**Background**

A regional freight operator serves farms, islands and worksites that have no runway. It needs an unmanned cargo aircraft that takes off and lands vertically and cruises on fixed wings. Crews of two work outdoors, on grass or gravel, in full sun up to 40 °C and in light rain.

**Goals**

- Carry 60 kg of cargo, including a single package of 400 × 400 × 200 mm. The operator's load carriers fasten with M6 screws on a 100 mm grid.
- Fly 200 km with full payload, at 130 km/h or faster.
- Hover for at least 3 minutes in total per flight at full load.
- Let ground crew stop all propulsion with one action from outside, while the flight controls stay powered.

**Constraints**

- Take-off mass no more than 450 kg.
- Span no more than 8.5 m, length 7.5 m and height 2.2 m, to fit the operator's shelters.
- With the wings off, the body travels on a road trailer within the legal load width of 2.55 m.
- No turning blade comes lower than 0.6 m above level ground.
- The structure takes 2 g in flight and a level landing at 2 g, both at full load.
- Production is 20 aircraft a year.
- The maker is a small airframe firm. In house or through regular suppliers it has machining, sheet metal, tube work and welding, casting, wood routing, plastics forming and moulding, industrial printing, electronics assembly and surface finishing. It has no laminating shop for composites.

The designer's answer:

**What the mission weighs**

The empty-mass budget is 285 kg. My sum of the pieces comes to about 316 kg, so I size for the heavier figure: 316 + 60 kg cargo + 17 kg fuel = 393 kg, or 3.86 kN. Three cases govern: hover at that weight, 2 g on the wings, and a 2 g landing.

**Petrol for distance, batteries for lift**

At 150 km/h the engine's rated 45 N m at 4,000 rpm is 18.8 kW, so 200 km takes 25 kWh. The lift packs hold 3.1 kWh in 18 kg each. Cruising on batteries would take about 145 kg of them, so a 550 cc flat four drives a 1,140 mm pusher directly. The lift motors run only near the ground.

Tilting the lift rotors would save the pusher, but it puts a loaded pivot at every rotor. Fixed rotors and a separate pusher need none.

**Fitting the rotors between the wings**

Four pods sit on two booms at x ±1,380, with their centres at y 1,870 and 4,520. The 1.6 m discs cover y 1,070 to 2,670 and 3,720 to 5,320. The front wing ends by y 736, and the rear wing panels lie between 2,790 and 3,450, so no wing blocks a rotor's wash.

The centre of mass is near y 2,980, so the front pods carry 58 %, or 1,120 N each. One rotor per pod would need 1,120 × 15.1 m/s = 16.9 kW even without losses. That is 65 N m at 2,500 rpm, above the 50 N m peak of the motors I can fit. A 2 m disc would reach in to x 380, over a body 520 mm in half width. I therefore stack two counter-turning rotors per pod, eight in all.

Each front rotor lifts 560 N. Ideal power is 560 × 10.7 m/s = 6 kW. With a factor of 0.6 for the losses of stacked blades that is 10 kW at the shaft, or 38 N m. The motors are rated at 32 and peak at 50. At peak, eight rotors lift about 600 kg, but the front four run out first, at 1.3 times the weight.

**Three surfaces and a pair of booms**

Both wings, counted through the body, give 5.2 m². At 150 km/h that asks for a lift coefficient of 3,860 / (1,065 × 5.2) = 0.70. Without the front wing it would be 0.86. The front wing also holds the boom noses sideways. Vertically it is limber, so the boom itself must carry the front pod as a cantilever from the rear wing.

The booms are 80 × 3 mm 7075 tube. At full power the front pod puts 1,472 N × 1.15 m = 1,690 N m into the boom at the main hanger. The section modulus is 13,470 mm³, so the stress is 126 MPa. It rises to 159 MPa at the cable opening just ahead. The hole's edge can see two to three times that, so its fatigue life must be worked out before release. The tail is an inverted V standing on both booms, clear behind the pusher.

**One tube across the body**

An 80 × 2.6 mm 7075 sleeve runs through both side webs, and a 74 mm joiner in each wing panel slides into it. If the rear wing carries the whole weight, a panel lifts 1.22 kN at 1 g, centred 2.07 m outside the web. At 2 g that is 5,050 N m on 11,850 mm³, or 426 MPa against a yield of about 500. This ignores the relief from the weight of wing and boom. A 40 mm rear sleeve and the bonded root shells share the twist; how they share it must be tested.

Outboard, the spar is a folded 3 mm channel of 6061, tapering from 78 to 34 mm high. Where the joiner ends it sees about 245 MPa at 2 g, against a yield of 276.

Airframes must bear 1.5 times this without breaking: 639 MPa in the sleeve against about 570, and 368 in the spar against 310. The sleeve needs a 3.5 mm wall, grown outward, and the spar 4 mm sheet, folded soft and then hardened, for 312 and about 190 MPa at 2 g. The spar then clears breaking by only 8 %, so one must be loaded to 1.5 times the 2 g case.

**Skins without laminating**

Carbon sandwich would be lighter, but this firm cannot lay it up. Riveted sheet suits the wings poorly where their roots blend into the body in double curves. Vacuum-formed ASA takes those curves from one-sided tools, which suits 20 aircraft a year, and it stands up to sun. Walls are 4.7 mm on the upper body, 4.2 below, 3 around the engine and 2.2 on the wing and tail panels. The body's root fairings are separate pieces, so that each shell fits the router.

The loads run in metal and wood: four 25 mm square longerons, plywood frames, and aluminium webs, decks and firewall. Flat pieces are laser cut, or routed where thick. Clamps and blocks are milled from 6061, with cutter radii in their inside corners. Winglets, tips, pod fairings and scoops are hollow or strongly curved and needed in small numbers, so they are printed in PA12.

**Landing on skids**

Wheels would sink in gravel and grass. Two skids hang from two cross bows of 50 mm tube. The front bow takes 76 % of a 2 g landing, 2,930 N per leg. With 494 mm of lever and a 7 mm wall that is 161 MPa. A 4 mm wall would see 235 MPa, too close to yield at 276. The lightly loaded rear bow has 4 mm and sees about 75 MPa.

**Moving the surfaces**

One section, 688 mm long, serves four ailerons and four ruddervators. At 25° and 150 km/h the hinge moment is about 1,065 Pa × 0.688 × 0.125² × 0.3 = 3.4 N m. The servo is rated at 6 and stalls at 14. Its arm and the horn are both 46 mm long, so the torque passes one to one. Each hinge is a 10 mm stainless tube in two bronze bushes.

**Power, leads and the stop key**

The eight shafts take about 64 kW in hover. With motor and controller losses the draw is about 78 kW, or 880 A, from two 35 Ah packs. They lie in the nose, where they balance engine and tail. Each wing gets 440 A through 50 mm² leads, which warm by about 70 K in 3 minutes with no cooling counted. From 40 °C that makes 110 °C, so they need silicone insulation. Blind-mating plugs join at the wing roots. From there the leads drop through rubber-lined ports into the booms and run to the pods.

A 28 V board feeds servos and autopilot, backed by its own battery. The arming key in the belly feeds both contactor coils and the ignition. Pulling it stops rotors and engine and leaves the surfaces alive. Fuel runs from a 23-litre tank through a pump to the throttle body.

**Building and servicing it**

1. Frames and the battery deck go onto the longerons, then webs, belly shell, gear hangers, sleeves and the tank deck.
2. Batteries, avionics deck, tank, engine and harness follow while the body is open.
3. The other shells are bonded or screwed on, the gear is clamped, and the wing panels slide in and are locked.
4. The booms rise to the wings, and the tail closes the rear. Blades go on last.

Batteries and most avionics are reached through the front hatch; tank, fuel pump and autopilot through the top hatch. Each control surface's servo has its own cover, and the surface's hinge pin draws out once its panel is off the aircraft. The cargo door takes ten screws, which is slow for daily loading; quarter-turn fasteners must replace them.

**Checked against the brief**

- Payload 60 kg: to be tested. The plate sees only about 48 MPa at 2 g with the load spread, but it hangs from the longerons by glue alone. Bolts through the lower longerons must back it up.
- Package: met without a carrier. There is about 228 mm under the payload plate at the tightest corner of a 400 mm square, so a 200 mm package leaves 28 mm for the load carrier. The operator must still give its height. The M6 grid is 100 mm.
- 200 km at 130 km/h or faster: to be tested. Cruise is planned at 150 km/h. Rated power gives about 340 N of thrust, so the aircraft must reach a lift-to-drag ratio of 11.4 with eight stopped rotors in the wind. A drag sum must come first. The fuel allows 0.59 kg/kWh, generator included, which the engine's maker must confirm.
- Hover 3 minutes: the packs hold 4.8 minutes, or 3.8 with a fifth of the charge kept back. To be tested for heat, since the front motors run at 38 N m against 32 rated; if they overheat, larger ones must go in.
- One-action stop: missed while the rotors turn. The key cuts all propulsion and leaves the surfaces alive, but it sits under the belly between the front rotors, where nobody can reach it safely. A hand-held radio stop must open the key's circuit from a safe distance, coded so that no stray signal cuts it in flight.
- Take-off mass: about 393 kg of 450 allowed, met by estimate; to be weighed. The empty mass is 31 kg over my own budget.
- Span 7.31 m of 8.5, length 6.68 m of 7.5, height 1.98 m of 2.2: met.
- Body on the trailer: met, 2.34 m wide of 2.55. The boom leads end in the wing plug, so wing and boom must travel together or be disconnected by hand.
- Blade clearance: met, 0.68 m at the pusher against 0.6.
- Crew of two on grass or gravel: not shown. Two people can't carry 316 kg, so the skids need wide clip-on wheels, and the weight of a wing with its boom must be worked out.
- Sun at 40 °C and light rain: to be tested. The hatches have no seals. Each needs a rubber one, on a land set deeper.
- 2 g in flight and on landing: to be tested. Hand calculation clears sleeve, spar and bows on yield, the spar by only 11 %, but not sleeve and spar on breaking. The boom clamps, the twist in the wing roots and the bonded joints are unproven.

Three weak spots remain. The centre of mass lies some 250 mm behind the neutral point, so the autopilot must steady the aircraft in cruise too. A narrower front wing and a larger tail set further aft must together bring that point behind the centre of mass; their sizes are still to be worked out, and the narrower wing costs area. ASA swells more than aluminium and wants an elastic bond of about 1 mm, while the ribs and frames leave only 0.1 mm; this must be settled before the first skins are bonded, by cutting both 0.9 mm smaller all round. With 40 K of warming, each end of a 2.4 m wing skin moves 1.2 m × 40 K × 0.07 mm = 3.4 mm past the spar, too far for a 1 mm bond. The skins must be split into lengths of about 0.6 m, whose ends move 0.84 mm, and a heated panel must first show that the bond follows. The aluminium firewall keeps heat and fuel apart but would not survive a long fire. It needs a 0.5 mm stainless sheet on the engine side, about 1 kg, steel caps on the four open longeron ends that come through it, and a fireproof seal in the open slot round the leads and fuel line.

I have yet to draw these changes into the model that follows. They all hold up its release.

design.py (build123d, millimetres) builds the pieces and their assembly, and ends with product, the parts list, where each made piece names the folder of its shop programs. Its other words: bodies: what moves as one, the first standing still; joins: how the copies of a body hold; joints: a tree, each at 0 in the pose drawn; loops: pins that close a linkage; cables: drawn only; order: each copy with the way it comes from, and how far; show: about six seconds of the product at work; yearly: how many are made in a year; spec: the ratings, loads, sizes and flows of such a product; drives: what moves each axis; tools: tool points with their payload; balances: it walks, flies, swims or balances. Part 1 of 4:

FILE: design.py
"""Three-surface cargo aircraft that takes off on eight rotors and cruises on a pusher.

x runs along the left wing, y aft from the nose, z up. Body and wings are laid out on the chine plane, AIR.
"""

import functools
import math
from bisect import bisect

from build123d import *


# ---------------------------------------------------------------- sizes: body
NOSE_Z, RAKE = 1030, 1.5  # the chine plane starts at the nose and rises aft
SHELL, COWL, SKIN, LAND = {1: 4.7, -1: 4.2}, 3, 2.2, 2.8
BOND = 0.09  # half a glue line
CUTTER_R = 4.5  # inside corners of milled fittings
FIT = 0.2  # play of a bonded tube in its bore
# y, half width at the chine, height, depth, how bell-shaped above, how square below
BODY = [(-200, 230, -60, -50, 1.5, 2), (0, 268, 0, 5, 1.5, 2), (200, 302, 75, 84, 1.5, 2), (400, 336, 165, 162, 1.6, 2),
        (600, 371, 253, 222, 1.7, 2.2), (800, 408, 316, 272, 1.6, 2.6), (1100, 458, 344, 332, 1.15, 3.4), (1500, 504, 336, 392, 0.9, 4.6),
        (2000, 520, 323, 425, 0.8, 5.4), (2700, 498, 317, 405, 0.7, 5.2), (3300, 472, 314, 355, 0.6, 4.8), (3900, 436, 304, 272, 0.45, 4.2),
        (4500, 366, 280, 195, 0.2, 3.6), (4900, 282, 240, 138, 0.15, 3), (5200, 195, 188, 92, 0.15, 2.6), (5400, 130, 145, 60, 0.15, 2.4)]
# The rear wing's root blend: x, leading edge, trailing edge, height, depth
ROOT = [(0, 2230, 3860, 175, 290), (300, 2330, 3770, 152, 265), (500, 2470, 3655, 122, 212), (700, 2630, 3545, 97, 132),
        (900, 2738, 3478, 80, 70), (1050, 2776, 3456, 72, 47), (1170, 2790, 3450, 70, 42), (1300, 2802, 3450, 68, 41)]
NOSE_JOINT, COWL_JOINT, BODY_END = 2200, 3950, 5150  # where the shells butt
ROOT_JOINT = 560  # the root fairings are bonded on, so that each shell fits the router
# Hatches: front edge, rear edge, height of the lower edge, side, places of the screws across its ends
HATCHES = {"Front hatch": (785, 1760, 55, 1, 138), "Top hatch": (2880, 3560, 185, 1, 170), "Cargo door": (2830, 3380, 285, -1, 130)}
HATCH_CORNER, HATCH_GAP, SCREW_EDGE = 45, 0.8, 15
LAND_LAP, LAND_LEDGE, LAND_SILL = 22, 30, {1: 30, -1: 45}  # under the shell, at the ends and at the sides
COWL_SCREWS = [(x, y) for y, spread in ((4200, (110, 300)), (5120, (60, 150))) for at in spread for x in (at, -at)]
BELLY_PORTS, PORT_D = {"Rangefinder": 1950, "Master switch": 2015, "Arming plug": 2080}, 24
VENT_X, VENT_Y = 180, 3690  # the tank breathes overboard here

FRAMES = {"Nose frame": (695, 9), "Bay frame": (1830, 9), "Joint frame": (NOSE_JOINT, 12), "Front wing frame": (2600, 9),
          "Rear wing frame": (3940, 9), "Cowl frame": (4200, 12), "Cowl ring": (5120, 18)}  # y, thickness
FRAME_RIM, FRAME_X, FRAME_GAP = 42, 440, 0.1
FIREWALL_Y, FIREWALL_T, FIREWALL_SLOT, FIREWALL_SLOT_Z = 4500, 6, (110, 40), -95
LONGERON, LONGERON_WALL, LONGERON_X, LONGERON_Z, LONGERON_Y = 25, 1.5, 215, (-95, 75), (685, 4510)
WEB_T, WEB_Y, DECK_T = 4, (2606, 3934), 4
DECK_X = LONGERON_X + LONGERON / 2
LOW_DECK, HIGH_DECK = (z + LONGERON / 2 + DECK_T for z in LONGERON_Z)
DECKS = {"Battery deck": (702, 1620, LOW_DECK), "Avionics deck": (1400, 1720, HIGH_DECK), "Tank deck": (2640, 3620, HIGH_DECK)}
PAYLOAD_Y, PAYLOAD_LENGTH, PAYLOAD_T, PAYLOAD_GRID = 3040, 480, 6, 100
RAIL, RAIL_Y, RAIL_SCREW_Y = (12, 16, 300), 1410, (1430, 1690)  # the avionics deck unscrews from two rails
# Bought boxes on the decks: deck, places, (width, length, height), sockets
UNITS = {"Lift battery": ("Battery deck", [(99, 1025), (-99, 1025)], (190, 370, 150), 2),
         "Contactor": ("Battery deck", [(110, 1385), (-110, 1385)], (66, 66, 60), 3),
         "Distribution block": ("Battery deck", [(0, 1540)], (220, 90, 42), 10),
         "Converter": ("Battery deck", [(0, 1385)], (110, 100, 38), 2),
         "Backup battery": ("Avionics deck", [(-140, 1495)], (70, 130, 50), 1),
         "Data radio": ("Avionics deck", [(140, 1495)], (70, 110, 26), 1),
         "Satellite receiver": ("Avionics deck", [(140, 1655), (-140, 1655)], (60, 60, 22), 1),
         "Autopilot": ("Tank deck", [(70, 3460)], (95, 130, 45), 4),
         "Fuel pump": ("Tank deck", [(-100, 3460)], (66, 110, 48), 3)}
EAR, EAR_T, SOCKET_H = 16, 4, 12
BOARD, BOARD_HOLES, BOARD_Y, SPACER = (110, 80, 1.6), (100, 70), 1560, 8
BOARD_PORTS = {name: (14 * k - 35, y) for y, row in ((-31, ("Backup battery", "Right coil", "Arming key", "Left coil", "Converter", "Radio")),
                                                     (31, ("Right receiver", "Right wing", "Rangefinder", "Autopilot", "Left wing", "Left receiver"))) for k, name in enumerate(row)}
TANK, TANK_Y, TANK_R, TANK_WALL, TANK_DRAFT = (330, 600, 136), 2990, 28, 4, 2  # 23 litres
TANK_BEAD_R, TANK_BEAD_DEPTH, TANK_BEAD_Y = 30, 8, 80  # stiffening beads
STRAP_W, STRAP_T, STRAP_BEND, STRAP_FOOT, STRAP_SCREW_X, STRAP_Y = 50, 1.5, 2, 200, 187, (-20, 200)

# Engine and pusher
THRUST_Z, MOUNT_SQUARE, MOUNT_POST, MOUNT_RUBBER = 80, 150, (20, 114), (40, 30)
ENGINE_Y = FIREWALL_Y + FIREWALL_T / 2 + MOUNT_POST[1] + MOUNT_RUBBER[1]
EXHAUST_X, EXHAUST_Y, EXHAUST_D, EXHAUST_PORT = 104, 215, 24, 56
THROTTLE_BORE, THROTTLE_FLAT, THROTTLE_PLATE_T = 32, 1.5, 1.5
CYLINDERS, HEAD_X, CRANK_END, THROTTLE = (160, 275), 215, 565, (330, -98)  # from the engine's back plate
PUSHER = dict(pitch=760, hub=(104, 36), bolts=(6, 75, 8), coning=0,
              blade=[(38, 58, 30), (100, 84, 24), (200, 112, 16), (320, 116, 11), (430, 92, 8), (510, 74, 6), (570, 66, 4)])  # radius, chord, thickness
SCOOP, SCOOP_Y, SCOOP_WINDOW = (372, 22, 172), (4705, 5015), (140, 4740, 4990)

# ---------------------------------------------------------------- sizes: wings and tail
SEAM_GAP, RIB_T, BLUNT = 2, 6, 5  # trailing edges are trimmed back by BLUNT
CANARD_SEAM, CANARD_DIHEDRAL, CANARD_TIP = 407, 1.1, 36
CANARD = [(0, 165, 600, 41, 17.5), (1010, 513, 736, 21, 9)]  # span station, leading edge, trailing edge, height, depth
CANARD_SLEEVE = dict(y=335, z=10.5, d=32, wall=1.8, joiner=28, inside=250, outside=196)
CANARD_SPAR, CANARD_SPAR_Y, CANARD_SPAR_Z = (25, 15, 1.5), (388, 560), 6.5
CANARD_DOWEL = (470, 9, 10, 40)  # y, z, diameter, length
CANARD_RIBS = {"Canard root rib": 5, "Canard joiner rib": 190, "Canard middle rib": 580, "Canard outer rib": 945}
WING_SEAM, WING_DIHEDRAL = 1170, 1
WING = [(0, 2790, 3450, 70, 42), (2430, 3020, 3450, 37, 23)]
MAIN_SLEEVE = dict(y=3020, z=14, d=80, wall=2.6, joiner=74, inside=400, outside=392)
REAR_SLEEVE = dict(y=3245, z=9, d=40, wall=1.7, joiner=36, inside=250, outside=392)
SPAR_Y, SPAR_Z, SPAR_H, SPAR_FLANGE, SPAR_T, SPAR_BEND, SPAR_END = 3075, 9, (78, 34), (36, 22), 3, 7.5, 2404
LEAD_HOLES, LEAD_HOLE_D = (1280, 1920), 9.5  # where the servo leads pass the spar
WINGLET_BEND, WINGLET_H, WINGLET_TOP, WINGLET_SPIGOT, PRINT_WALL = 36, 345, (3165, 3440, 11, 9), 18, 2
LOCK_X, EYE_X, EYE_AHEAD, BLOCK_TOP, CANARD_LOCK_X, CANARD_BLOCK_TOP = 1145, 1030, 56, 48.2, 389, 21.5
PLUG = (2900, 12, 46)  # y, z and diameter of the wing's connector
TAIL_Y, PEAK_Z, TAIL_SLOPE, TAIL_SPAN = 6130, 1943, 33.5, 1612
TAIL = [(0, 0, 480, 32, 32), (TAIL_SPAN, 0, 480, 32, 32)]
TAIL_SPARS, TAIL_SPAR, TAIL_SPAR_START, TONGUE, TAIL_SCREWS = (100, 305), (25, 25, 2), 24, 95, (85, 1570)
TAIL_PLUG = (160, 22)

# Control surfaces: one section serves ailerons and ruddervators
FLAP, FLAP_CHORD, FLAP_R, FLAP_SKIN, FLAP_RIB_T, SHAFT_D, SHAFT_WALL = 688, 130, 16, 1.5, 5, 10, 1
FLAP_PITCH = FLAP + RIB_T + 2.6  # bearing rib to bearing rib
AILERON_START, AILERON_Z, RUDDER_START = 720, 3, 150
HORN, SERVO_AHEAD, SERVO, SERVO_FLANGE = 46, 115, (-46, 16, 26, 60), 14
SERVO_SCREWS = [(y, z) for y in (-52, 22) for z in (-7, 7)]
SERVO_RIB = SERVO_FLANGE + RIB_T / 2
COVER, COVER_T, COVER_AHEAD, COVER_GAP, COVER_SCREW_Y = (-80, 90, 54), 2, 130, 0.8, 48  # the servo hatch: from, to and half its width
SET_SCREW_ANGLE, SHAFT_WAY = 36, 12
AILERONS, RUDDERS = ([start + FLAP_PITCH / 2 + k * (FLAP_PITCH + RIB_T + 1) for k in (0, 1)] for start in (AILERON_START, RUDDER_START))
AILERON_RIBS = {f"{which} aileron {rib} rib": x + by for which, x in zip(("Inner", "Outer"), AILERONS)
                for rib, by in (("root", -FLAP_PITCH / 2), ("servo", SERVO_RIB), ("tip", FLAP_PITCH / 2))}
WING_RIBS = {"Wing root rib": 5, "Wing joiner rib": 386, **AILERON_RIBS, "Wing tip rib": SPAR_END - 4}

# ---------------------------------------------------------------- sizes: booms, pods and gear
BOOM_X, BOOM_Z, BOOM_D, BOOM_WALL, BOOM_Y = 1380, 1000, 80, 3, (580, 6580)
BOOM_NOSE, NOSE_SCREWS, NOSE_RIB_T, PYLON_Z = (92, 540, 810), (600, 635, 670), 15, (53, 65)
GROMMET_WALL, BOOT = 1.5, (38, 92, 92)  # rubber linings of the cable ways; the boot's width, length and top
BOOM_PORTS, BOOM_PORT_D = (2880, 2930, TAIL_Y + TAIL_PLUG[0]), 25  # cable holes
NOSE_SLEEVE = (8, 1.2)  # the nose screws clamp through these
CLAMP_T, CLAMP_SCREW_X, CLAMP_EAR, CLAMP_SLIT, SADDLE_H, HANGER_T = 20, 54, 18, 1, 48, 14
POD_Y, POD_D, POD_H, POD_SOCKET, POD_BLEND, POD_WALL, POD_SCREW_Y = (1870, 4520), 186, 240, (88, 320), 42, 2.6, 145
PLATE_D, PLATE_T, TIE_CIRCLE, TIE_D, POD_SADDLE_T, POD_SADDLE_Y, POD_SADDLE_SCREW_X = 180, 8, 168, 10, 14, 52, 30
TIE_DRAW = 1  # the tie posts stop short, so that their screws clamp the saddles on the boom
MOTOR_D, MOTOR_H, MOTOR_HUB, MOTOR_BOLTS = 154, 60, 20, 70
ESC, ESC_X, ESC_SCREW_Y, PHASE_PORT = (34, 64, 150), 61, 22, (42, 16)
ROTOR = dict(pitch=610, hub=(72, 18), bolts=(4, 44, 6), coning=46,
             blade=[(26, 40, 15), (80, 72, 14), (140, 116, 13), (220, 140, 12), (350, 128, 9), (500, 100, 7), (650, 72, 5), (750, 50, 3.5), (800, 22, 2)])
ROTOR_ANGLES = (179, 62, 87, 97, -39, 160, -34, 160)  # left front upper, left front lower, left rear upper ...
WASHER_T = 4
SKID_X, GEAR_D, GEAR_WALL, GEAR_BEND = 734, 50, 2.5, 200
SKID_Y, SKID_FRONT, SKID_REAR = (2600, 4080), (39, 335), (30, 190)  # corners, and each end's angle and length
BOWS = {"Front": (2720, 665, 20), "Rear": (3800, 800, 16)}  # y, height, splay
BOW_WALL = {"Front": 7, "Rear": 4}  # for a landing at 2 g
BRACE_Z, BRACE_T, BRACE_FACE, GEAR_HANGER_W = (135, 195), 4, {"Front": 1, "Rear": -1}, 44  # the hangers' cross braces
LEG_SOCKET, LEG_END, GEAR_HANGER_T, GEAR_SCREW_Y, GEAR_BOLTS = (58, 14, 105), 32, 16, 37, [(y, z) for y in (-13, 13) for z in (-62, -22)]

AIR = Pos(0, 0, NOSE_Z) * Rot(RAKE, 0, 0)
UNDER = Rot(0, 180, 0)
CANARD_AT = AIR * Pos(CANARD_SEAM + SEAM_GAP, 0, 0) * Rot(0, -CANARD_DIHEDRAL, 0)
WING_AT = AIR * Pos(WING_SEAM + SEAM_GAP, 0, 0) * Rot(0, -WING_DIHEDRAL, 0)
TAIL_AT = Pos(0, TAIL_Y, PEAK_Z) * Rot(0, TAIL_SLOPE, 0)
LENGTHWISE, CROSSWISE = Location(Plane.YZ), Location(Plane.XZ)  # stand a flat piece up as a rib, or as a frame
PITCHES = {3: 0.5, 4: 0.7, 5: 0.8, 6: 1, 8: 1.25, 10: 1.5}
ON_BASE = (Align.CENTER, Align.CENTER, Align.MIN)


# ---------------------------------------------------------------- the lines of the aircraft
def faired(rows):
    """A fair curve through rows; gives the other columns at any value of the first."""
    at = [r[0] for r in rows]
    rates = [[(q - p) / (b[0] - a[0]) for p, q in zip(a[1:], b[1:])] for a, b in zip(rows, rows[1:])]
    inner = [[(p * (at[i + 2] - at[i + 1]) + q * (at[i + 1] - at[i])) / (at[i + 2] - at[i]) for p, q in zip(a, b)] for i, (a, b) in enumerate(zip(rates, rates[1:]))]
    slopes = [rates[0], *inner, rates[-1]]

    def value(s):
        i = min(max(bisect(at, s) - 1, 0), len(at) - 2)
        h = at[i + 1] - at[i]
        t = (s - at[i]) / h
        return [(1 + 2 * t) * (1 - t) ** 2 * a + t * (1 - t) ** 2 * h * p + t * t * (3 - 2 * t) * b + t * t * (t - 1) * h * q
                for a, b, p, q in zip(rows[i][1:], rows[i + 1][1:], slopes[i], slopes[i + 1])]
    return value


body_at, root_at = faired(BODY), faired(ROOT)
EDGE = 0.04  # leaves the leading edge a crisp parting line


def foil(u):
    """The aerofoil's height at the share u of its chord, 1 at its thickest; it runs on below zero at both ends."""
    if u < 0:
        return 3.24 * u / (2 * EDGE)
    if u > 1:
        return -1.71 * (u - 1) - 14 * (u - 1) ** 2
    return 3.24 * (math.sqrt(u + EDGE ** 2) - EDGE) * (1 - u) * (1 - 0.45 * u)


def blend(a, b, reach):
    """The higher of two surfaces, with a fillet where they come within reach of each other."""
    return max(a, b) + max(reach - abs(a - b), 0) ** 3 / (6 * reach ** 2)


def ease(t):
    t = min(max(t, 0), 1)
    return t * t * (3 - 2 * t)


def hull(x, y, side):
    """The bare body's distance from the chine plane, above (side 1) or below (-1)."""
    width, up, down, bell, square = body_at(y)
    s = abs(x) / width
    return up * (1 - s * s) / (1 + bell * s * s) if side > 0 else down * (1 - s ** square) / (1 + s ** square)


def nose_edge(x):
    return CANARD[0][1] * (math.hypot(x, 14) - 14) / (math.hypot(CANARD_SEAM, 14) - 14)


def nose(x, y, side):
    """The body with the front wing's centre blended in."""
    _, lead, trail, up, down = CANARD[0]
    chord = trail - 0.135 * (CANARD_SEAM - abs(x)) - nose_edge(x)
    wing = (up if side > 0 else down) * chord / (trail - lead) * foil((y - nose_edge(x)) / chord)
    reach = 8 + 90 * max(ease((CANARD_SEAM - abs(x)) / 200), ease((y - trail - 60) / 250))
    return wing + ease((y - nose_edge(x)) / 160) * (blend(wing, hull(x, y, side), reach) - wing)


def centre(x, y, side):
    """The body with the rear wing's roots blended in."""
    lead, trail, up, down = root_at(abs(x))
    bare = hull(x, y, side)
    return bare + ease((COWL_JOINT - 20 - y) / 140) * (blend((up if side > 0 else down) * foil((y - lead) / (trail - lead)), bare, 130) - bare)


def surface(y):
    return nose if y < NOSE_JOINT else centre if y < COWL_JOINT else hull


def normal(height, x, y, side):
    return Vector(height(x - 0.2, y, side) - height(x + 0.2, y, side), height(x, y - 0.2, side) - height(x, y + 0.2, side), 0.4).normalized()


def beneath(height, x, y, side, depth, keep):
    """The point that lies depth under a surface near (x, y), on the same station x (keep 0) or y (keep 1)."""
    at = [x, y]
    for _ in range(3 if depth else 0):
        at[keep] = (x, y)[keep] + depth * tuple(normal(height, *at, side))[keep]
    point = list(Vector(*at, height(*at, side)) - normal(height, *at, side) * depth)
    point[keep] = (x, y)[keep]
    return point


def fair(points):
    return Edge.make_spline(points, parameters=list(range(len(points))))


def band(outer, inner):
    """The closed section of a wall between two rows of points."""
    return Wire([fair(outer), Edge.make_line(outer[-1], inner[-1]), fair(inner[::-1]), Edge.make_line(inner[0], outer[0])])


def cowl_grid():
    return [[(body_at(y)[0] * k / 15, y) for k in range(-17, 18)] for y in range(COWL_JOINT - 50, BODY_END + 51, 100)]


@functools.cache
def layer(height, side, outer, inner):
    """What lies between two depths under the upper or lower surface of a length of the body, as one loft."""
    if height is nose:
        grid = [[(x, nose_edge(x) - 3 + (NOSE_JOINT + 120 - nose_edge(x)) * (0.02 * k / 44 + 0.98 * (k / 44) ** 2.1)) for k in range(45)] for x in range(-540, 541, 20)]
    elif height is centre:
        def stations(lead):
            fore, aft = lead - NOSE_JOINT + 60, COWL_JOINT + 60 - lead
            return [lead + 2.5 * k + (-(fore - 50) * (k / 20) ** 2 if k < 0 else (aft - 115) * (k / 46) ** 2) for k in range(-20, 47)]
        grid = [[(x, y) for y in stations(root_at(abs(x))[0])] for x in range(-1225, 1226, 35)]
    else:
        grid = cowl_grid()
    return Solid.make_loft([band(*([beneath(height, x, y, side, depth, int(height is hull)) for x, y in row] for depth in (outer, inner))) for row in grid])


def station(rows, x):
    """Leading edge, trailing edge, height and depth of a straight-tapered panel at x."""
    (x0, *a), (x1, *b) = rows
    return [p + (q - p) * (x - x0) / (x1 - x0) for p, q in zip(a, b)]


def foil_points(lead, trail, high, depth):
    """(y, z) along one side of an aerofoil, depth under its surface."""
    chord, roots = trail - lead, [(k - 3) * 0.032 for k in range(36)]
    shares = [2 * EDGE * r if r < 0 else (r + EDGE) ** 2 - EDGE ** 2 for r in roots] + [1.19]
    slopes = [math.atan(high * (foil(u + 1e-5) - foil(u - 1e-5)) / (2e-5 * chord)) for u in shares]
    return [(lead + chord * u + depth * math.sin(a), high * foil(u) - depth * math.cos(a)) for u, a in zip(shares, slopes)]


def panel_points(rows, x, side, depth):
    root, tip = (foil_points(r[1], r[2], r[3 if side > 0 else 4], depth) for r in rows)
    t = (x - rows[0][0]) / (rows[1][0] - rows[0][0])
    return [(a + (c - a) * t, b + (d - b) * t) for (a, b), (c, d) in zip(root, tip)]


def panel_layer(rows, side, hand):
    """The untrimmed skin of one side of a panel, which runs along +x (hand 1) or -x."""
    ends = [band(*([(hand * x, y, z) for y, z in panel_points(rows, x, side, depth)] for depth in (0, SKIN))) for x in (-70, rows[1][0] + 40)]
    return Solid.make_loft(ends, ruled=True)


# ---------------------------------------------------------------- shared features
def block(x0, x1, y0, y1, z0, z1):
    return Solid.make_box(abs(x1 - x0), y1 - y0, z1 - z0, Plane((min(x0, x1), y0, z0)))


def rod(at, along, d, length):
    return Solid.make_cylinder(d / 2, length, Plane(at, z_dir=along))


def toward(at, along):
    return Location(Plane(at, z_dir=along))


def spot(at, *point):
    return (at * Pos(*point)).position


def ring(count, d, start=0):
    return [(d / 2 * math.cos(a), d / 2 * math.sin(a)) for a in (math.radians(start + 360 * k / count) for k in range(count))]


def window(x0, x1, y0, y1, radius):
    """A flat rectangle with round corners."""
    face = Face.make_rect(abs(x1 - x0), y1 - y0, Plane(((x0 + x1) / 2, (y0 + y1) / 2, 0)))
    return face.fillet_2d(radius, face.vertices()) if radius else face


def prism(face):
    return Solid.extrude(face.moved(Pos(0, 0, -20)), (0, 0, 600))


def hole(at, along, d, depth, tap=False, sink=0):
    return dict(at=Vector(at), along=Vector(along).normalized(), d=d, depth=depth, tap=tap, sink=sink)


def bit(h):
    """The room of a plain, countersunk or tapped hole; a tap's core hole goes three pitches deeper."""
    d = h["d"]
    steps = [(h["sink"] / 2 + 2, -2), (d / 2, (h["sink"] - d) / 2)] if h["sink"] else [(d / 2, -4)]
    steps += [(d / 2, h["depth"])] + [((d - PITCHES[d]) / 2, h["depth"] + more) for more in ((0, 3 * PITCHES[d]) if h["tap"] else ())]
    outline = Wire.make_polygon([(r, 0, z) for r, z in [(0, steps[0][1]), *steps, (0, steps[-1][1])]])
    return Solid.revolve(Face(outline), 360, Axis.Z).moved(toward(h["at"], h["along"]) * Rot(0, 0, 37))


def drill(holes):
    for h in holes:
        add(bit(h), clean=False, mode=Mode.SUBTRACT)


def skin(sheet, trim, cuts=(), holes=()):
    """A formed wall, trimmed to a box, routed and drilled."""
    with BuildPart() as wall:
        add(sheet, clean=False)
        add(trim, clean=False, mode=Mode.INTERSECT)
        for cutter in [*map(prism, cuts), *map(bit, holes)]:
            add(cutter.transform_geometry(Matrix()), clean=False, mode=Mode.SUBTRACT)  # as splines, like the wall
    return wall.part


def profile(upper, lower, start, end):
    """The flat shape between an upper and a lower line of (along, height), from start to end."""
    halves = []
    for points, way in ((upper, 1), (lower, -1)):
        line = [(a, way * h, 0) for a, h in points]
        foot = Wire.make_polygon([line[-1], (line[-1][0], -way * 800, 0), (line[0][0], -way * 800, 0), line[0]], close=False)
        face = Face(Wire([fair(line), *foot.edges()]))
        halves.append((face & window(start, end, min(0, way * 700), max(0, way * 700), 0)).face())
    return [f if f.normal_at().Z > 0 else -f for f in halves]


def root_of(value, target):
    """Where, from 0 to 1, a rising or falling function reaches target."""
    low, high = (0, 1) if value(0) < value(1) else (1, 0)
    for _ in range(22):
        low, high = ((low + high) / 2, high) if value((low + high) / 2) < target else (low, (low + high) / 2)
    return (low + high) / 2


def underside(sheet):
    """The face of a wall that lay on the forming tool, with its parameters running from 0 to 1."""
    return min(sheet.faces().sort_by(SortBy.AREA)[-2:], key=lambda f: f.position_at(0.5, 0.5).Z)


def shell_wall(height, side):
    return COWL if height is hull else SHELL[side]


@functools.cache
def inner_face(height, side):
    return underside(layer(height, side, 0, shell_wall(height, side)))


def lining(x, y, side):
    """The height of a point one glue line inside the body's shell."""
    face, (keep, other) = inner_face(surface(y), side), (1, 0) if surface(y) is hull else (0, 1)
    v = root_of(lambda v: tuple(face.position_at(0.5, v))[keep], (x, y)[keep])
    u = root_of(lambda u: tuple(face.position_at(u, v))[other], (x, y)[other])
    return face.position_at(u, v).Z - FRAME_GAP / normal(surface(y), x, y, side).Z


def across(at, flip="x"):
    """The place of the twin on the right side, for a piece that is symmetric, or mirrored, along its own axis flip."""
    plane = Plane(at)
    origin, x, z = (Vector(-v.X, v.Y, v.Z) for v in (plane.origin, plane.x_dir, plane.z_dir))
    return Location(Plane(origin, -x if flip == "x" else x, -z if flip == "z" else z))


def both(places, flip="x"):
    return [*places, *(across(at, flip) for at in places)]


# ---------------------------------------------------------------- body shells and hatches
def contour(y, z, side):
    """The half width of the body at y, z away from the chine plane."""
    inner, outer = 0, 540
    for _ in range(24):
        x = (inner + outer) / 2
        inner, outer = (x, outer) if surface(y)(x, y, side) > z else (inner, x)
    return x


def hatch_plan(name, ends, sides):
    """A hatch seen square to the chine plane, grown by ends and sides."""
    front, rear, low, side, _ = HATCHES[name]
    ys = [front - ends + (rear - front + 2 * ends) * k / 8 for k in range(9)]
    left, right = ([(hand * (contour(y, low, side) + sides), y, 0) for y in ys[::hand]] for hand in (1, -1))
    face = Face(Wire([Edge.make_spline(left), Edge.make_line(left[-1], right[0]), Edge.make_spline(right), Edge.make_line(right[-1], left[0])]))
    return face.fillet_2d(HATCH_CORNER + ends, face.vertices())


def on_skin(x, y, side):
    """A place on the body's surface, with z outward."""
    return toward((x, y, surface(y)(x, y, side)), normal(surface(y), x, y, side))


@functools.cache
def hatch_screws(name):
    front, rear, low, side, spread = HATCHES[name]
    flank = [(contour(y, low + 0.7 * SCREW_EDGE, side), y) for y in (front + 60, (front + rear) / 2, rear - 60)]
    return [on_skin(hand * x, y, side) for hand in (1, -1) for x, y in [(spread, front + SCREW_EDGE), *flank, (spread, rear - SCREW_EDGE)]]


def skin_holes(places, d, sink=0, deeper=0):
    return [hole(spot(at, 0, 0, -deeper), -Plane(at).z_dir, d, 8, sink=sink) for at in places]


def pin_hole(x, y, d, top):
    """A hole square to the chine plane, for a screw's head or an eye."""
    return hole((x, y, top), (0, 0, -1), d, 22)


def shoulder_holes(hand):
    return [pin_hole(hand * LOCK_X, MAIN_SLEEVE["y"], 14.5, 78), pin_hole(hand * EYE_X, MAIN_SLEEVE["y"] - EYE_AHEAD, 27, 80)]


def seam_cuts(side):
    """Where the front wings butt; the lower shell's feather edge is trimmed back as well."""
    trail = CANARD[0][2]
    feather = lambda hand: [window(hand * (CANARD_SEAM - 33), hand * 560, trail - 30, trail + 14, 6)] * (side < 0)
    return [(Sketch() + [window(hand * CANARD_SEAM, hand * 600, 60, 700, 0), *feather(hand)]).face() for hand in (1, -1)]


def blunt_edge(hand):
    """What is trimmed off the trailing edge of a wing root."""
    line = [(hand * x, root_at(x)[1] - BLUNT, 0) for x in range(ROOT_JOINT - 40, WING_SEAM + 80, 50)][::hand]
    back = Wire.make_polygon([line[-1], (line[-1][0], COWL_JOINT), (line[0][0], COWL_JOINT), line[0]], close=False)
    return [Face(Wire([Edge.make_spline(line), *back.edges()]))]


def gear_slots():
    return [window(hand * (GEAR_HANGER_X - 11), hand * (GEAR_HANGER_X + 11), y - 38, y + 22, 5.5) for y, _, _ in BOWS.values() for hand in (1, -1)]


def exhaust_ports():
    return [Face(Wire.make_circle(EXHAUST_PORT / 2, Plane((x, ENGINE_Y + EXHAUST_Y, 0)))) for x in (EXHAUST_X, -EXHAUST_X)]


def scoop_windows():
    inner, front, rear = SCOOP_WINDOW
    faces = [Face(Wire.make_polygon([(hand * x, y) for x, y in ((inner, front), (body_at(front)[0] - 22, front), (body_at(rear)[0] - 22, rear), (inner, rear))][::hand])) for hand in (1, -1)]
    return [face.fillet_2d(20, face.vertices()) for face in faces]


def shell_plan(name):
    """What a body shell is cut from: its surface, side, outer and inner depth, trim box, routed openings and holes."""
    if name.removesuffix(" land") in HATCHES:
        hatch = name.removesuffix(" land")
        front, rear, low, side, _ = HATCHES[hatch]
        if name == hatch:
            waste = window(-600, 600, front - 60, rear + 60, 0) - hatch_plan(hatch, 0, 0)
            return surface(front), side, 0, SHELL[side], block(-600, 600, front - 20, rear + 20, low + 1, 600), [waste.face()], skin_holes(hatch_screws(hatch), 5.5, sink=9.4)
        trim = block(-600, 600, front - LAND_LAP, rear + LAND_LAP, low - 0.7 * LAND_LAP, 600)
        return surface(front), side, SHELL[side] + 0.1, SHELL[side] + 0.1 + LAND, trim, [hatch_plan(hatch, -LAND_LEDGE, -LAND_SILL[side])], skin_holes(hatch_screws(hatch), 7, deeper=SHELL[side])
    fore, mid, aft = (-10, NOSE_JOINT - BOND), (NOSE_JOINT + BOND, COWL_JOINT - BOND), (COWL_JOINT + BOND, BODY_END)
    opening = lambda hatch: [hatch_plan(hatch, HATCH_GAP, 0.2)]
    height, side, xs, ys, cuts, holes = {
        "Nose shell": lambda: (nose, 1, (-530, 530), fore, seam_cuts(1) + opening("Front hatch"), [pin_hole(x, CANARD_SLEEVE["y"], 10, 50) for x in (CANARD_LOCK_X, -CANARD_LOCK_X)]),
        "Chin shell": lambda: (nose, -1, (-530, 530), fore, seam_cuts(-1), skin_holes([on_skin(0, y, -1) for y in BELLY_PORTS.values()], PORT_D)),
        "Back shell": lambda: (centre, 1, (BOND - ROOT_JOINT, ROOT_JOINT - BOND), mid, opening("Top hatch"), []),
        "Left shoulder fairing": lambda: (centre, 1, (ROOT_JOINT + BOND, WING_SEAM), mid, blunt_edge(1), shoulder_holes(1)),
        "Right shoulder fairing": lambda: (centre, 1, (-WING_SEAM, -ROOT_JOINT - BOND), mid, blunt_edge(-1), shoulder_holes(-1)),
        "Belly shell": lambda: (centre, -1, (BOND - ROOT_JOINT, ROOT_JOINT - BOND), mid, opening("Cargo door") + gear_slots(), skin_holes([on_skin(-VENT_X, VENT_Y, -1)], PORT_D)),
        "Left root fairing": lambda: (centre, -1, (-WING_SEAM, -ROOT_JOINT - BOND), mid, blunt_edge(-1), []),
        "Right root fairing": lambda: (centre, -1, (ROOT_JOINT + BOND, WING_SEAM), mid, blunt_edge(1), []),
        "Engine cowl": lambda: (hull, 1, (-530, 530), aft, scoop_windows(), skin_holes([on_skin(x, y, 1) for x, y in COWL_SCREWS], 5.5, sink=9.4)),
        "Tail pan": lambda: (hull, -1, (-530, 530), aft, exhaust_ports(), []),
    }[name]()
    return height, side, 0, shell_wall(height, side), block(*xs, *ys, BOND, 600), cuts, holes


def make_shell(name):
    """A shell, hatch or land of the body, crown up."""
    height, side, outer, inner, trim, cuts, holes = shell_plan(name)
    return skin(layer(height, side, outer, inner), trim, cuts, holes)


# ---------------------------------------------------------------- body structure
WEB_X = DECK_X + WEB_T / 2
GEAR_HANGER_X = DECK_X + WEB_T + GEAR_HANGER_T / 2
LONGERONS = [(hand * LONGERON_X, z) for z in LONGERON_Z for hand in (1, -1)]
MOUNTS = [(x, THRUST_Z + z) for x in (-MOUNT_SQUARE / 2, MOUNT_SQUARE / 2) for z in (-MOUNT_SQUARE / 2, MOUNT_SQUARE / 2)]


def body_section(y, thickness):
    """The upper and lower half of the outline of a frame at y, and its half width."""
    half = min(body_at(y)[0] - 16, FRAME_X if surface(y) is centre else 600)
    xs = [(half + 2) * k / 24 for k in range(25)]
    lines = [[(x, min(lining(x, y + way * thickness / 2, side) for way in (-1, 1))) for x in xs] for side in (1, -1)]
    return profile(*([(-x, z) for x, z in line[:0:-1]] + line for line in lines), -half, half), half


def frame_windows(y, half):
    """The openings of a frame: a rim all round, and a post through each pair of longerons."""
    _, up, down, *_ = body_at(y)
    reach = min(LONGERON_X - LONGERON - 4, half - FRAME_RIM - 10)
    spans = [(-reach, reach)] + [(hand * (LONGERON_X + LONGERON + 4), hand * (half - FRAME_RIM - 30))[::hand] for hand in (1, -1) if half > 400]
    for start, end in spans:
        xs = [start + (end - start) * k / 6 for k in range(7)]
        top, bottom = ([(x, side * max(beneath(hull, x, y, side, FRAME_RIM, 0)[2], 14), 0) for x in xs[::-side]] for side in (1, -1))
        face = Face(Wire([Edge.make_spline(top), Edge.make_line(top[-1], bottom[0]), Edge.make_spline(bottom), Edge.make_line(bottom[-1], top[0])]))
        yield face.fillet_2d(12, face.vertices())


def cowl_inserts():
    return [on_skin(x, y, 1) * Pos(0, 0, -COWL - 0.1) for x, y in COWL_SCREWS]


def frame_holes(name):
    y = FRAMES[name][0]
    places = [(CROSSWISE.inverse() * Pos(0, -y, 0)) * at for at, (_, at_y) in zip(cowl_inserts(), COWL_SCREWS) if at_y == y]
    return [hole(at.position, -Plane(at).z_dir, 6, 15) for at in places]


def make_frame(name):
    y, thickness = FRAMES[name]
    halves, half = body_section(y, thickness)
    with BuildPart() as frame:
        with BuildSketch():
            add(halves)
            add(list(frame_windows(y, half)), mode=Mode.SUBTRACT)
            if y < LONGERON_Y[1]:
                with Locations(*LONGERONS):
                    Rectangle(LONGERON + FIT, LONGERON + FIT, mode=Mode.SUBTRACT)
        extrude(amount=thickness / 2, both=True)
        drill(frame_holes(name))
    return frame.part


def make_firewall():
    with BuildPart() as firewall:
        with BuildSketch():
            add(body_section(FIREWALL_Y, FIREWALL_T)[0])
            with Locations(*LONGERONS):
                Rectangle(LONGERON + FIT, LONGERON + FIT, mode=Mode.SUBTRACT)
            with Locations(*MOUNTS):
                Circle(4.5, mode=Mode.SUBTRACT)
            with Locations((0, FIREWALL_SLOT_Z)):  # harness and fuel line
                SlotOverall(*FIREWALL_SLOT, mode=Mode.SUBTRACT)
        extrude(amount=FIREWALL_T / 2, both=True)
    return firewall.part


def box_tube(section, length):
    width, height, wall = section
    with BuildPart() as tube:
        with BuildSketch():
            Rectangle(width, height)
            Rectangle(width - 2 * wall, height - 2 * wall, mode=Mode.SUBTRACT)
        extrude(amount=length)
    return tube.part


def round_tube(d, wall, length, holes=()):
    with BuildPart() as tube:
        with BuildSketch():
            Circle(d / 2)
            if wall:
                Circle(d / 2 - wall, mode=Mode.SUBTRACT)
        extrude(amount=length)
        drill(holes)
    return tube.part


def make_longeron():
    return box_tube((LONGERON, LONGERON, LONGERON_WALL), LONGERON_Y[1] - LONGERON_Y[0])


def gear_bolts(bow):
    """Where a bow's hanger is bolted to the side web: y and height above the floor."""
    y = BOWS[bow][0]
    return [(y + dy, round(spot(AIR, 0, y, 0).Z) + dz) for dy, dz in GEAR_BOLTS]


def make_side_web():
    low, high = LONGERON_Z[0] - LONGERON / 2, LONGERON_Z[1] + LONGERON / 2
    bolts = [spot(AIR.inverse(), 0, y, z) for bow in BOWS for y, z in gear_bolts(bow)]
    with BuildPart() as web:
        with BuildSketch():
            add(window(*WEB_Y, low, high, 4))
            for sleeve in (MAIN_SLEEVE, REAR_SLEEVE):
                with Locations((sleeve["y"], sleeve["z"])):
                    Circle((sleeve["d"] + FIT) / 2, mode=Mode.SUBTRACT)
            with Locations(*((p.Y, p.Z) for p in bolts)):
                Circle(3.3, mode=Mode.SUBTRACT)
            with Locations(*((y, -10) for y in (2860, 3160, 3390, 3530, 3670))):
                Circle(50, mode=Mode.SUBTRACT)
        extrude(amount=WEB_T / 2, both=True)
    return web.part


def ears(size):
    width, length, _ = size
    return [(x, y) for x in (9 - width / 2, width / 2 - 9) for y in (-(length + EAR) / 2, (length + EAR) / 2)]


def unit_screws(deck):
    return [(x + dx, y + dy) for on, places, size, _ in UNITS.values() if on == deck for x, y in places for dx, dy in ears(size)]


BOARD_SCREWS = [(x * BOARD_HOLES[0] / 2, y * BOARD_HOLES[1] / 2) for x in (-1, 1) for y in (-1, 1)]
STRAP_X, STRAP_HOLES = TANK[0] / 2 + 1, [(x, y) for x in (-STRAP_SCREW_X, STRAP_SCREW_X) for y in (-14, 14)]
STRAP_SCREWS = [(x, TANK_Y + y + dy) for y in STRAP_Y for x, dy in STRAP_HOLES]
RAIL_X = LONGERON_X - (LONGERON + RAIL[0] + FIT) / 2
RAIL_SCREWS = [(x, y) for x in (RAIL_X, -RAIL_X) for y in RAIL_SCREW_Y]
DECK_WINDOWS = {"Battery deck": [(x, y, 130, 140) for x in (-99, 99) for y in (935, 1115)] + [(0, 745, 300, 44)],
                "Avionics deck": [(0, 1455, 150, 60), (0, 1665, 150, 60)],
                "Tank deck": [(x, TANK_Y + y, 120, 150) for x in (-75, 75) for y in (-190, 0, 190)] + [(0, 3345, 240, 40)]}


def deck_holes(name):
    taps = [(p, 4) for p in unit_screws(name) + STRAP_SCREWS * (name == "Tank deck")] + [((x, BOARD_Y + y), 3) for x, y in BOARD_SCREWS if name == "Avionics deck"]
    return [hole((*p, DECK_T / 2), (0, 0, -1), d, DECK_T + 2, tap=True) for p, d in taps]


def make_deck(name):
    with BuildPart() as deck:
        with BuildSketch():
            add(window(-DECK_X + 1, DECK_X - 1, *DECKS[name][:2], 6))
            for x, y, width, length in DECK_WINDOWS[name]:
                with Locations((x, y)):
                    RectangleRounded(width, length, 15, mode=Mode.SUBTRACT)
            if name == "Avionics deck":
                with Locations(*RAIL_SCREWS):
                    Circle(2.25, mode=Mode.SUBTRACT)
        extrude(amount=DECK_T / 2, both=True)
        drill(deck_holes(name))
    return deck.part


def make_deck_rail():
    with BuildPart() as rail:
        Box(*RAIL, align=ON_BASE)
        drill(HOLES["Deck rail"])
    return rail.part


def make_payload_plate():
    with BuildPart() as plate:
        with BuildSketch():
            RectangleRounded(2 * DECK_X - 2, PAYLOAD_LENGTH, 6)
            with GridLocations(PAYLOAD_GRID, PAYLOAD_GRID, 3, 4):
                Circle(34, mode=Mode.SUBTRACT)
        extrude(amount=PAYLOAD_T / 2, both=True)
        drill(HOLES["Payload plate"])
    return plate.part


def make_sleeve(name):
    sleeve, half = SLEEVES[name]
    return round_tube(sleeve["d"], sleeve["wall"], 2 * half, HOLES.get(name, ()))


def make_joiner(name):
    sleeve, wall = JOINERS[name]
    return round_tube(sleeve["joiner"], wall, sleeve["inside"] + sleeve["outside"], HOLES.get(name, ()))


def round_hollows(face, radius):
    """The face with a cutter's radius in every inside corner of its outline."""
    inside = lambda v: sum(face.is_inside(Vector(v) + Vector(*p)) for p in ring(24, 1, 3)) > 12
    corners = [v for v in face.outer_wire().vertices() if inside(v)]
    return face.fillet_2d(radius, corners) if corners else face


def bored_block(name, bore, top, ahead, thickness, shoulder):
    """A block round a sleeve, with a flat top for a lock screw or a lifting eye."""
    with BuildPart() as collar:
        with BuildSketch() as outline:
            Circle(bore / 2 + 4.5)
            add(window(-ahead, bore / 2 + 4.5, 0, top, 0))
            fillet(vertices().group_by(Axis.Y)[-1].sort_by(Axis.X)[-1], shoulder)
            fillet(vertices().group_by(Axis.Y)[-1].sort_by(Axis.X)[0], 3)
            Circle((bore + FIT) / 2, mode=Mode.SUBTRACT)
            add(round_hollows(outline.sketch.face(), CUTTER_R), mode=Mode.REPLACE)
        extrude(amount=thickness / 2, both=True)
        drill(HOLES[name])
    return collar.part


def make_root_block():
    return bored_block("Root block", MAIN_SLEEVE["d"], BLOCK_TOP, EYE_AHEAD + 14, 24, 30)


def make_lock_block():
    return bored_block("Lock block", CANARD_SLEEVE["d"], CANARD_BLOCK_TOP, CANARD_SLEEVE["d"] / 2 + 4.5, 14, 8)


def stub_rib(x, start, end, bores):
    """The rib that closes a wing stub of the body."""
    ys = [start - 2 + (end - start + 4) * (k / 30) ** 1.5 for k in range(31)]
    with BuildPart() as rib:
        with BuildSketch():
            add(profile(*([(y, min(lining(x + way * RIB_T / 2, y, side) for way in (-1, 1))) for y in ys] for side in (1, -1)), start, end))
            for y, z, d in bores:
                with Locations((y, z)):
                    Circle((d + FIT) / 2, mode=Mode.SUBTRACT)
        extrude(amount=RIB_T / 2, both=True)
    return rib.part


def make_nose_rib():
    bores = [(CANARD_SLEEVE["y"], CANARD_SLEEVE["z"], CANARD_SLEEVE["d"]), CANARD_DOWEL[:3]]
    return stub_rib(CANARD_SEAM - 4, CANARD[0][1] + 22, CANARD[0][2] - 90, bores)


def make_shoulder_rib():
    bores = [(s["y"], s["z"], s["d"]) for s in (MAIN_SLEEVE, REAR_SLEEVE)] + [PLUG, (3150, 12, 50)]
    return stub_rib(WING_SEAM - 5, WING[0][1] + 22, WING[0][2] - 60, bores)


def tank_form(inset):
    """Two drafted halves that meet on the mould's parting."""
    width, length, height = (s - 2 * inset for s in TANK)
    with BuildPart() as tank:
        with BuildSketch():
            RectangleRounded(width, length, TANK_R + 20 - inset)
        extrude(amount=height / 2, taper=TANK_DRAFT)
        fillet(edges().group_by(Axis.Z)[-1], TANK_R - inset)
        with Locations(*((0, y, TANK[2] / 2 + TANK_BEAD_R - TANK_BEAD_DEPTH) for y in (-TANK_BEAD_Y, TANK_BEAD_Y))):
            Cylinder(TANK_BEAD_R + inset, 2 * width, rotation=(0, 90, 0), mode=Mode.SUBTRACT)
        mirror(about=Plane.XY)
    return tank.part


def make_fuel_tank():
    outside, inside = tank_form(0), tank_form(TANK_WALL)
    with BuildPart() as tank:
        add(outside)
        add(inside, mode=Mode.SUBTRACT)
        drill(HOLES["Fuel tank"])
    return tank.part


def make_tank_strap():
    wall, top = STRAP_X, TANK[2]
    corners = [(-STRAP_FOOT, 0), (-wall - STRAP_T, 0), (-wall - STRAP_T, top), (wall + STRAP_T, top), (wall + STRAP_T, 0), (STRAP_FOOT, 0)]
    with BuildPart() as strap:
        with BuildSketch(Plane.XZ):
            with BuildLine():
                FilletPolyline(*((x - math.copysign(STRAP_T / 2, x) * (abs(x) < STRAP_FOOT), z + STRAP_T / 2) for x, z in corners), radius=STRAP_BEND + STRAP_T / 2)
                offset(amount=STRAP_T / 2, kind=Kind.INTERSECTION)
            make_face()
            Rectangle(2 * STRAP_FOOT, 400, mode=Mode.INTERSECT)
        extrude(amount=STRAP_W / 2, both=True)
        with Locations(*STRAP_HOLES):
            Cylinder(2.25, 10, mode=Mode.SUBTRACT)
        with Locations((0, 0, top)):
            Cylinder(PORT_D / 2 + 0.5, 10, mode=Mode.SUBTRACT)
    return strap.part


def make_power_board():
    with BuildPart() as board:
        with BuildSketch():
            Rectangle(*BOARD[:2])
            with Locations(*BOARD_SCREWS):
                Circle(1.6, mode=Mode.SUBTRACT)
        extrude(amount=BOARD[2])
    return board.part


def make_mount_post():
    return round_tube(MOUNT_POST[0], 0, MOUNT_POST[1], HOLES["Mount post"])


def make_throttle_plate():
    with BuildPart() as plate:
        with BuildSketch():
            Circle(THROTTLE_BORE / 2 - 0.6)
            Circle(1.6, mode=Mode.SUBTRACT)
        extrude(amount=THROTTLE_PLATE_T / 2, both=True)
    return plate.part


def make_scoop(hand):
    """The duct that leads air over one bank of cylinders; it is bonded to the cowl, clear of the shaking engine."""
    (outer, low, high), (front, rear) = SCOOP, SCOOP_Y

    def duct(inset):
        rows = [(front - inset, outer, high), (front + 120, outer - 12, high), (rear - 70, outer - 58, high - 8), (rear - inset, outer - 112, high - 34)]
        ends = [window(60, x - inset, low + inset, z - inset, min(70, 0.48 * (z - low)) - inset).moved(Pos(0, y, 0) * CROSSWISE) for y, x, z in rows]
        return Solid.make_loft([face.outer_wire() for face in ends])
    cowl = Solid.make_loft([Wire(fair([beneath(hull, x, y, 1, -0.1, 1) for x, y in row])).close() for row in cowl_grid()])
    with BuildPart() as scoop:
        add(duct(0))
        add(duct(PRINT_WALL), mode=Mode.SUBTRACT)
        add(cowl, mode=Mode.SUBTRACT)
        if hand < 0:
            mirror(about=Plane.YZ, mode=Mode.REPLACE)
    return scoop.part


# ---------------------------------------------------------------- wing and tail panels
def mitre(rows, side, hand):
    """What the router takes off a tail skin so that both panels meet on the centre line."""
    slope = math.tan(math.radians(TAIL_SLOPE))
    line = [(hand * (0.6 - side * z * slope), y, 0) for y, z in panel_points(rows, 0, side, 0 if side < 0 else SKIN)]
    back = Wire.make_polygon([line[-1], (-hand * 60, line[-1][1] + 20), (-hand * 60, line[0][1] - 20), line[0]], close=False)
    return Face(Wire([Edge.make_spline(line), *back.edges()]))


def panel_plan(name):
    """What a panel's skin is cut from: its rows, side, hand, trim box, routed openings and holes."""
    left, side = name.startswith("Left"), 1 if "upper" in name else -1
    hand = side if left else -side
    rows = CANARD if "canard" in name else WING if "wing" in name else TAIL
    cut = lambda x0, x1, y0, y1, radius: window(hand * x0, hand * x1, y0, y1, radius)
    boom = (BOOM_X - (CANARD_SEAM if rows is CANARD else WING_SEAM)) - SEAM_GAP
    hinge, cuts, holes = rows[0][2] - FLAP_CHORD, [], []
    start, end, half = COVER[0] - COVER_GAP, COVER[1] + COVER_GAP, COVER[2] + COVER_GAP
    hatch = lambda x: cut(x + start, x + end, hinge - COVER_AHEAD - half, hinge - COVER_AHEAD + half, 8 + COVER_GAP)
    bay = lambda pair: cut(pair[0] - (FLAP_PITCH - RIB_T) / 2 + 0.3, pair[1] + (FLAP_PITCH - RIB_T) / 2 - 0.3, hinge - FLAP_R - 3, rows[0][2] + 40, 3.5)
    if rows is CANARD:
        edge = [(hand * x, station(rows, x)[1] - BLUNT + aft) for x, aft in ((-30, 0), (rows[1][0] + 30, 0), (rows[1][0] + 30, 40), (-30, 40))]
        cuts = [Face(Wire.make_polygon(edge[::hand]))] + [cut(boom - 9, boom + 9, NOSE_SCREWS[0] - 13, NOSE_SCREWS[-1] + 13, 4)] * (side < 0)
    if rows is WING:
        cuts = [bay(AILERONS)]
        if side < 0:
            cuts += [*map(hatch, AILERONS), cut(boom - 20, boom + 20, BOOM_PORTS[0] - 22, BOOM_PORTS[1] + 22, 18)]
            cuts += [cut(boom - 66, boom + 66, s["y"] - 16, s["y"] + 16, 4) for s in (MAIN_SLEEVE, REAR_SLEEVE)]
    if rows is TAIL:
        cuts = [mitre(rows, side, hand), bay(RUDDERS)]
        cuts += [hatch(x) for x in RUDDERS if side < 0]
        holes = [hole((hand * x, y, 34), (0, 0, -1), 10, 22) for x in TAIL_SCREWS for y in TAIL_SPARS if side > 0]
    return rows, side, hand, block(hand * -40 * (rows is TAIL), hand * rows[1][0], rows[0][1] - 5, rows[1][2] + BLUNT * (1 if rows is CANARD else -1), BOND, 200), cuts, holes


def make_panel_skin(name):
    """One skin of a wing or tail panel, crown up."""
    rows, side, hand, trim, cuts, holes = panel_plan(name)
    return skin(panel_layer(rows, side, hand), trim, cuts, holes)


def rib_outline(rows, x, thickness, end=None, gap=0.1):
    """The faces of a rib at x, which fits the thinner of its two sides."""
    lead, trail, up, down = station(rows, x + thickness / 2)
    lines = [panel_points(rows, x + thickness / 2, side, SKIN + gap) for side in (1, -1)]
    return profile(*lines, lead + 12, end or trail - (SKIN + 1.2) * (trail - lead) / (1.71 * down))


def panel_bore(at, x, y, z):
    """Where a tube that runs square to the body passes station x of a panel with dihedral."""
    near, far = (spot(at.inverse() * AIR, s, y, z) for s in (0, 3000))
    return y, near.Z + (far.Z - near.Z) * (x - near.X) / (far.X - near.X)


def canard_spar_y(x):
    return CANARD_SPAR_Y[0] + (CANARD_SPAR_Y[1] - CANARD_SPAR_Y[0]) * x / (BOOM_X - CANARD_SEAM - SEAM_GAP)


CANARD_SWEEP = math.degrees(math.atan(canard_spar_y(1) - canard_spar_y(0)))
CANARD_SPAR_LENGTH = round((BOOM_X - CANARD_SEAM - SEAM_GAP + 4) / math.cos(math.radians(CANARD_SWEEP))) - 3


def canard_window(x, thickness, play):
    width = CANARD_SPAR[0] / math.cos(math.radians(CANARD_SWEEP)) + thickness * math.tan(math.radians(CANARD_SWEEP)) + play
    return window(canard_spar_y(x) - width / 2, canard_spar_y(x) + width / 2, *(CANARD_SPAR_Z + s * (CANARD_SPAR[1] + play) / 2 for s in (-1, 1)), 0)


def make_canard_rib(name):
    x = CANARD_RIBS[name]
    with BuildPart() as rib:
        with BuildSketch():
            add(rib_outline(CANARD, x, RIB_T))
            add(canard_window(x, RIB_T, FIT), mode=Mode.SUBTRACT)
            if x < CANARD_SLEEVE["outside"]:
                with Locations(panel_bore(CANARD_AT, x, CANARD_SLEEVE["y"], CANARD_SLEEVE["z"])):
                    Circle(CANARD_SLEEVE["joiner"] / 2 + 0.15, mode=Mode.SUBTRACT)
            if x < RIB_T:
                with Locations(panel_bore(CANARD_AT, x, *CANARD_DOWEL[:2])):
                    Circle(CANARD_DOWEL[2] / 2 + 0.12, mode=Mode.SUBTRACT)
        extrude(amount=RIB_T / 2, both=True)
    return rib.part


NOSE_RIB_AT = CANARD_AT * Pos((BOOM_X - CANARD_SEAM - SEAM_GAP) / math.cos(math.radians(CANARD_DIHEDRAL)), 0, 0) * Rot(0, CANARD_DIHEDRAL, 0) * LENGTHWISE


def make_boom_rib():
    """The hard point in the front wing that the boom's nose is screwed to."""
    x = BOOM_X - CANARD_SEAM - SEAM_GAP
    seat = [spot(NOSE_RIB_AT.inverse(), BOOM_X, y, BOOM_Z + PYLON_Z[1] - drop) for y, drop in
            ((NOSE_SCREWS[0] - 12, 0), (NOSE_SCREWS[-1] + 40, 0), (NOSE_SCREWS[-1] + 40, 30), (NOSE_SCREWS[0] - 12, 30))]
    with BuildPart() as rib:
        with BuildSketch():
            add(rib_outline(CANARD, x, NOSE_RIB_T, NOSE_SCREWS[-1] + 12, gap=0.45))
            add(canard_window(x, NOSE_RIB_T, 0.4), mode=Mode.SUBTRACT)
            Polygon(*((p.X, p.Y) for p in seat[::-1]), align=None, mode=Mode.SUBTRACT)
        extrude(amount=NOSE_RIB_T / 2, both=True)
        drill(HOLES["Boom rib"])
    return rib.part


def make_canard_spar():
    return box_tube(CANARD_SPAR, CANARD_SPAR_LENGTH)


def foil_wire(at, lead, trail, up, down, inset=0, cut=(0, 1)):
    """A whole aerofoil in the plane at, with y along its chord; inset thins it, cut keeps a share of the chord."""
    shares = [cut[0] + (cut[1] - cut[0]) * (k / 10) ** 2 for k in range(11)]
    top, bottom = ([spot(at, 0, lead + (trail - lead) * u, way * (high * foil(u) + 0.4 * (1 - bool(inset)) - inset)) for u in shares] for way, high in ((1, up), (-1, down)))
    lines = [Edge.make_spline(points, parameters=list(range(11))) for points in (top, bottom[::-1])]
    return Wire([lines[0], Edge.make_line(top[-1], bottom[-1]), lines[1], Edge.make_line(bottom[0], top[0])])


def spigot(rows, hand, start, end):
    """What a printed tip puts between the skins of its panel."""
    x = rows[1][0]
    faces = profile(*(panel_points(rows, x, side, SKIN + (0.2 if side > 0 and rows is CANARD else 0.1)) for side in (1, -1)), start, end)
    return [Solid.extrude(face.moved(Pos(hand * 2, 0, 0) * LENGTHWISE), (-hand * (WINGLET_SPIGOT + 2), 0, 0)) for face in faces]


def make_canard_tip(hand):
    _, lead, trail, up, down = CANARD[1]
    rows = [(0.3, 0, 0, 1), (0.4 * CANARD_TIP, 7, 0, 0.92), (0.75 * CANARD_TIP, 18, 4, 0.66), (0.94 * CANARD_TIP, 32, 12, 0.36), (CANARD_TIP, 46, 24, 0.12)]
    with BuildPart() as tip:
        add(Solid.make_loft([foil_wire(Pos(hand * x, 0, 0), lead + fore, trail - aft, up * thin, down * thin) for x, fore, aft, thin in rows]))
        add(spigot(CANARD, hand, lead + 20, trail - 110))
    return tip.part


def spar_height(x):
    return SPAR_H[0] + (SPAR_H[1] - SPAR_H[0]) * x / SPAR_END


def spar_flange(x):
    return SPAR_FLANGE[0] + (SPAR_FLANGE[1] - SPAR_FLANGE[0]) * x / SPAR_END

SPAR_HOLES = [(x, LEAD_HOLE_D if x in LEAD_HOLES else round(0.5 * spar_height(x)) - 10) for x in range(480, LEAD_HOLES[-1] + 1, 160)]


def make_wing_spar():
    """A tapered channel: web toward -y, flanges aft."""
    with BuildPart() as spar:
        for x in (0, SPAR_END):
            with BuildSketch(Plane.YZ.offset(x)):
                with Locations((spar_flange(x), 0)):
                    RectangleRounded(2 * spar_flange(x), spar_height(x), SPAR_BEND + SPAR_T)
                    RectangleRounded(2 * (spar_flange(x) - SPAR_T), spar_height(x) - 2 * SPAR_T, SPAR_BEND, mode=Mode.SUBTRACT)
                Rectangle(2 * spar_flange(x), 200, mode=Mode.INTERSECT)
        loft(ruled=True)
        add([rod((x, -1, 0), (0, 1, 0), d, SPAR_T + 2) for x, d in SPAR_HOLES], mode=Mode.SUBTRACT)
    return spar.part


def servo_cutouts(hinge, z):
    """The pocket of a 62 x 26 servo and its four screw holes."""
    y = hinge - SERVO_AHEAD
    return [window(y + SERVO[0] - 0.3, y + SERVO[1] + 0.3, z - SERVO[2] / 2 - 0.3, z + SERVO[2] / 2 + 0.3, 0),
            *(Face(Wire.make_circle(2.25, Plane((y + dy, z + dz, 0)))) for dy, dz in SERVO_SCREWS)]


def cover_seat(rows, x):
    """The middle of the face that a servo cover is screwed to, in the plane of the rib at x."""
    lead, trail, _, down = station(rows, x)
    y = rows[0][2] - FLAP_CHORD - COVER_AHEAD
    fore, aft = (down * foil((y + way * COVER[2] - lead) / (trail - lead)) for way in (-1, 1))
    return Pos(y, COVER_T - 0.5 - (fore + aft) / 2) * Rot(0, 0, math.degrees(math.atan((fore - aft) / (2 * COVER[2]))))


def cover_taps(seat):
    return [hole(spot(seat, y, 0, 0), Plane(seat).y_dir, 3, 7.5, tap=True) for y in (-COVER_SCREW_Y, COVER_SCREW_Y)]


def flatten(seat):
    """Gives the rib being sketched its flat for the cover."""
    add(window(1 - COVER[2], COVER[2] - 1, 0, 3, 0).moved(seat))
    add(window(-COVER[2] - 1, COVER[2] + 1, -10, 0, 0).moved(seat), mode=Mode.SUBTRACT)


def make_servo_cover():
    """x 0 lies on the servo's arm."""
    start, end, half = COVER
    with BuildPart() as cover:
        with BuildSketch():
            add(window(start, end, -half, half, 8))
            with Locations((0, COVER_AHEAD - SERVO_AHEAD)):
                RectangleRounded(10, 54, 4, mode=Mode.SUBTRACT)
            with Locations((SERVO_RIB, -COVER_SCREW_Y), (SERVO_RIB, COVER_SCREW_Y)):
                Circle(1.7, mode=Mode.SUBTRACT)
        extrude(amount=COVER_T / 2, both=True)
    return cover.part


def make_wing_rib(name):
    x, hinge = WING_RIBS[name], WING[0][2] - FLAP_CHORD
    lead, _, up, down = station(WING, x)
    high = spar_height(x - RIB_T / 2) + FIT
    with BuildPart() as rib:
        with BuildSketch():
            add(rib_outline(WING, x, RIB_T, hinge - FLAP_R - 4 if "servo" in name else None))
            add(window(SPAR_Y - FIT / 2, SPAR_Y + spar_flange(x) + FIT, SPAR_Z - high / 2, SPAR_Z + high / 2, 0), mode=Mode.SUBTRACT)
            if x < MAIN_SLEEVE["outside"]:
                for y, z, d in [(s["y"], s["z"], s["joiner"]) for s in (MAIN_SLEEVE, REAR_SLEEVE)] + [PLUG]:
                    with Locations(panel_bore(WING_AT, x, y, z)):
                        Circle(d / 2 + 0.15, mode=Mode.SUBTRACT)
            elif SPAR_Y - lead > 110:
                with Locations(((lead + SPAR_Y) / 2 + 12, (up - down) / 2)):
                    SlotOverall(SPAR_Y - lead - 70, 0.42 * (up + down), mode=Mode.SUBTRACT)
            if "servo" in name:
                flatten(cover_seat(WING, x))
                add(servo_cutouts(hinge, AILERON_Z), mode=Mode.SUBTRACT)
            else:
                with Locations((3170, 0.4 * (up - down))):
                    SlotOverall(84, 0.4 * (up + down), mode=Mode.SUBTRACT)
                if x < SPAR_END - RIB_T:  # a bush, or the way that the hinge pins are drawn out
                    with Locations((hinge, AILERON_Z)):
                        Circle((SHAFT_WAY + 0.1) / 2, mode=Mode.SUBTRACT)
        extrude(amount=RIB_T / 2, both=True)
        drill(HOLES.get(name, ()))
    return rib.part


WINGLET_TURN = Rot(0, 0, 45)  # it lies across the printer's bed
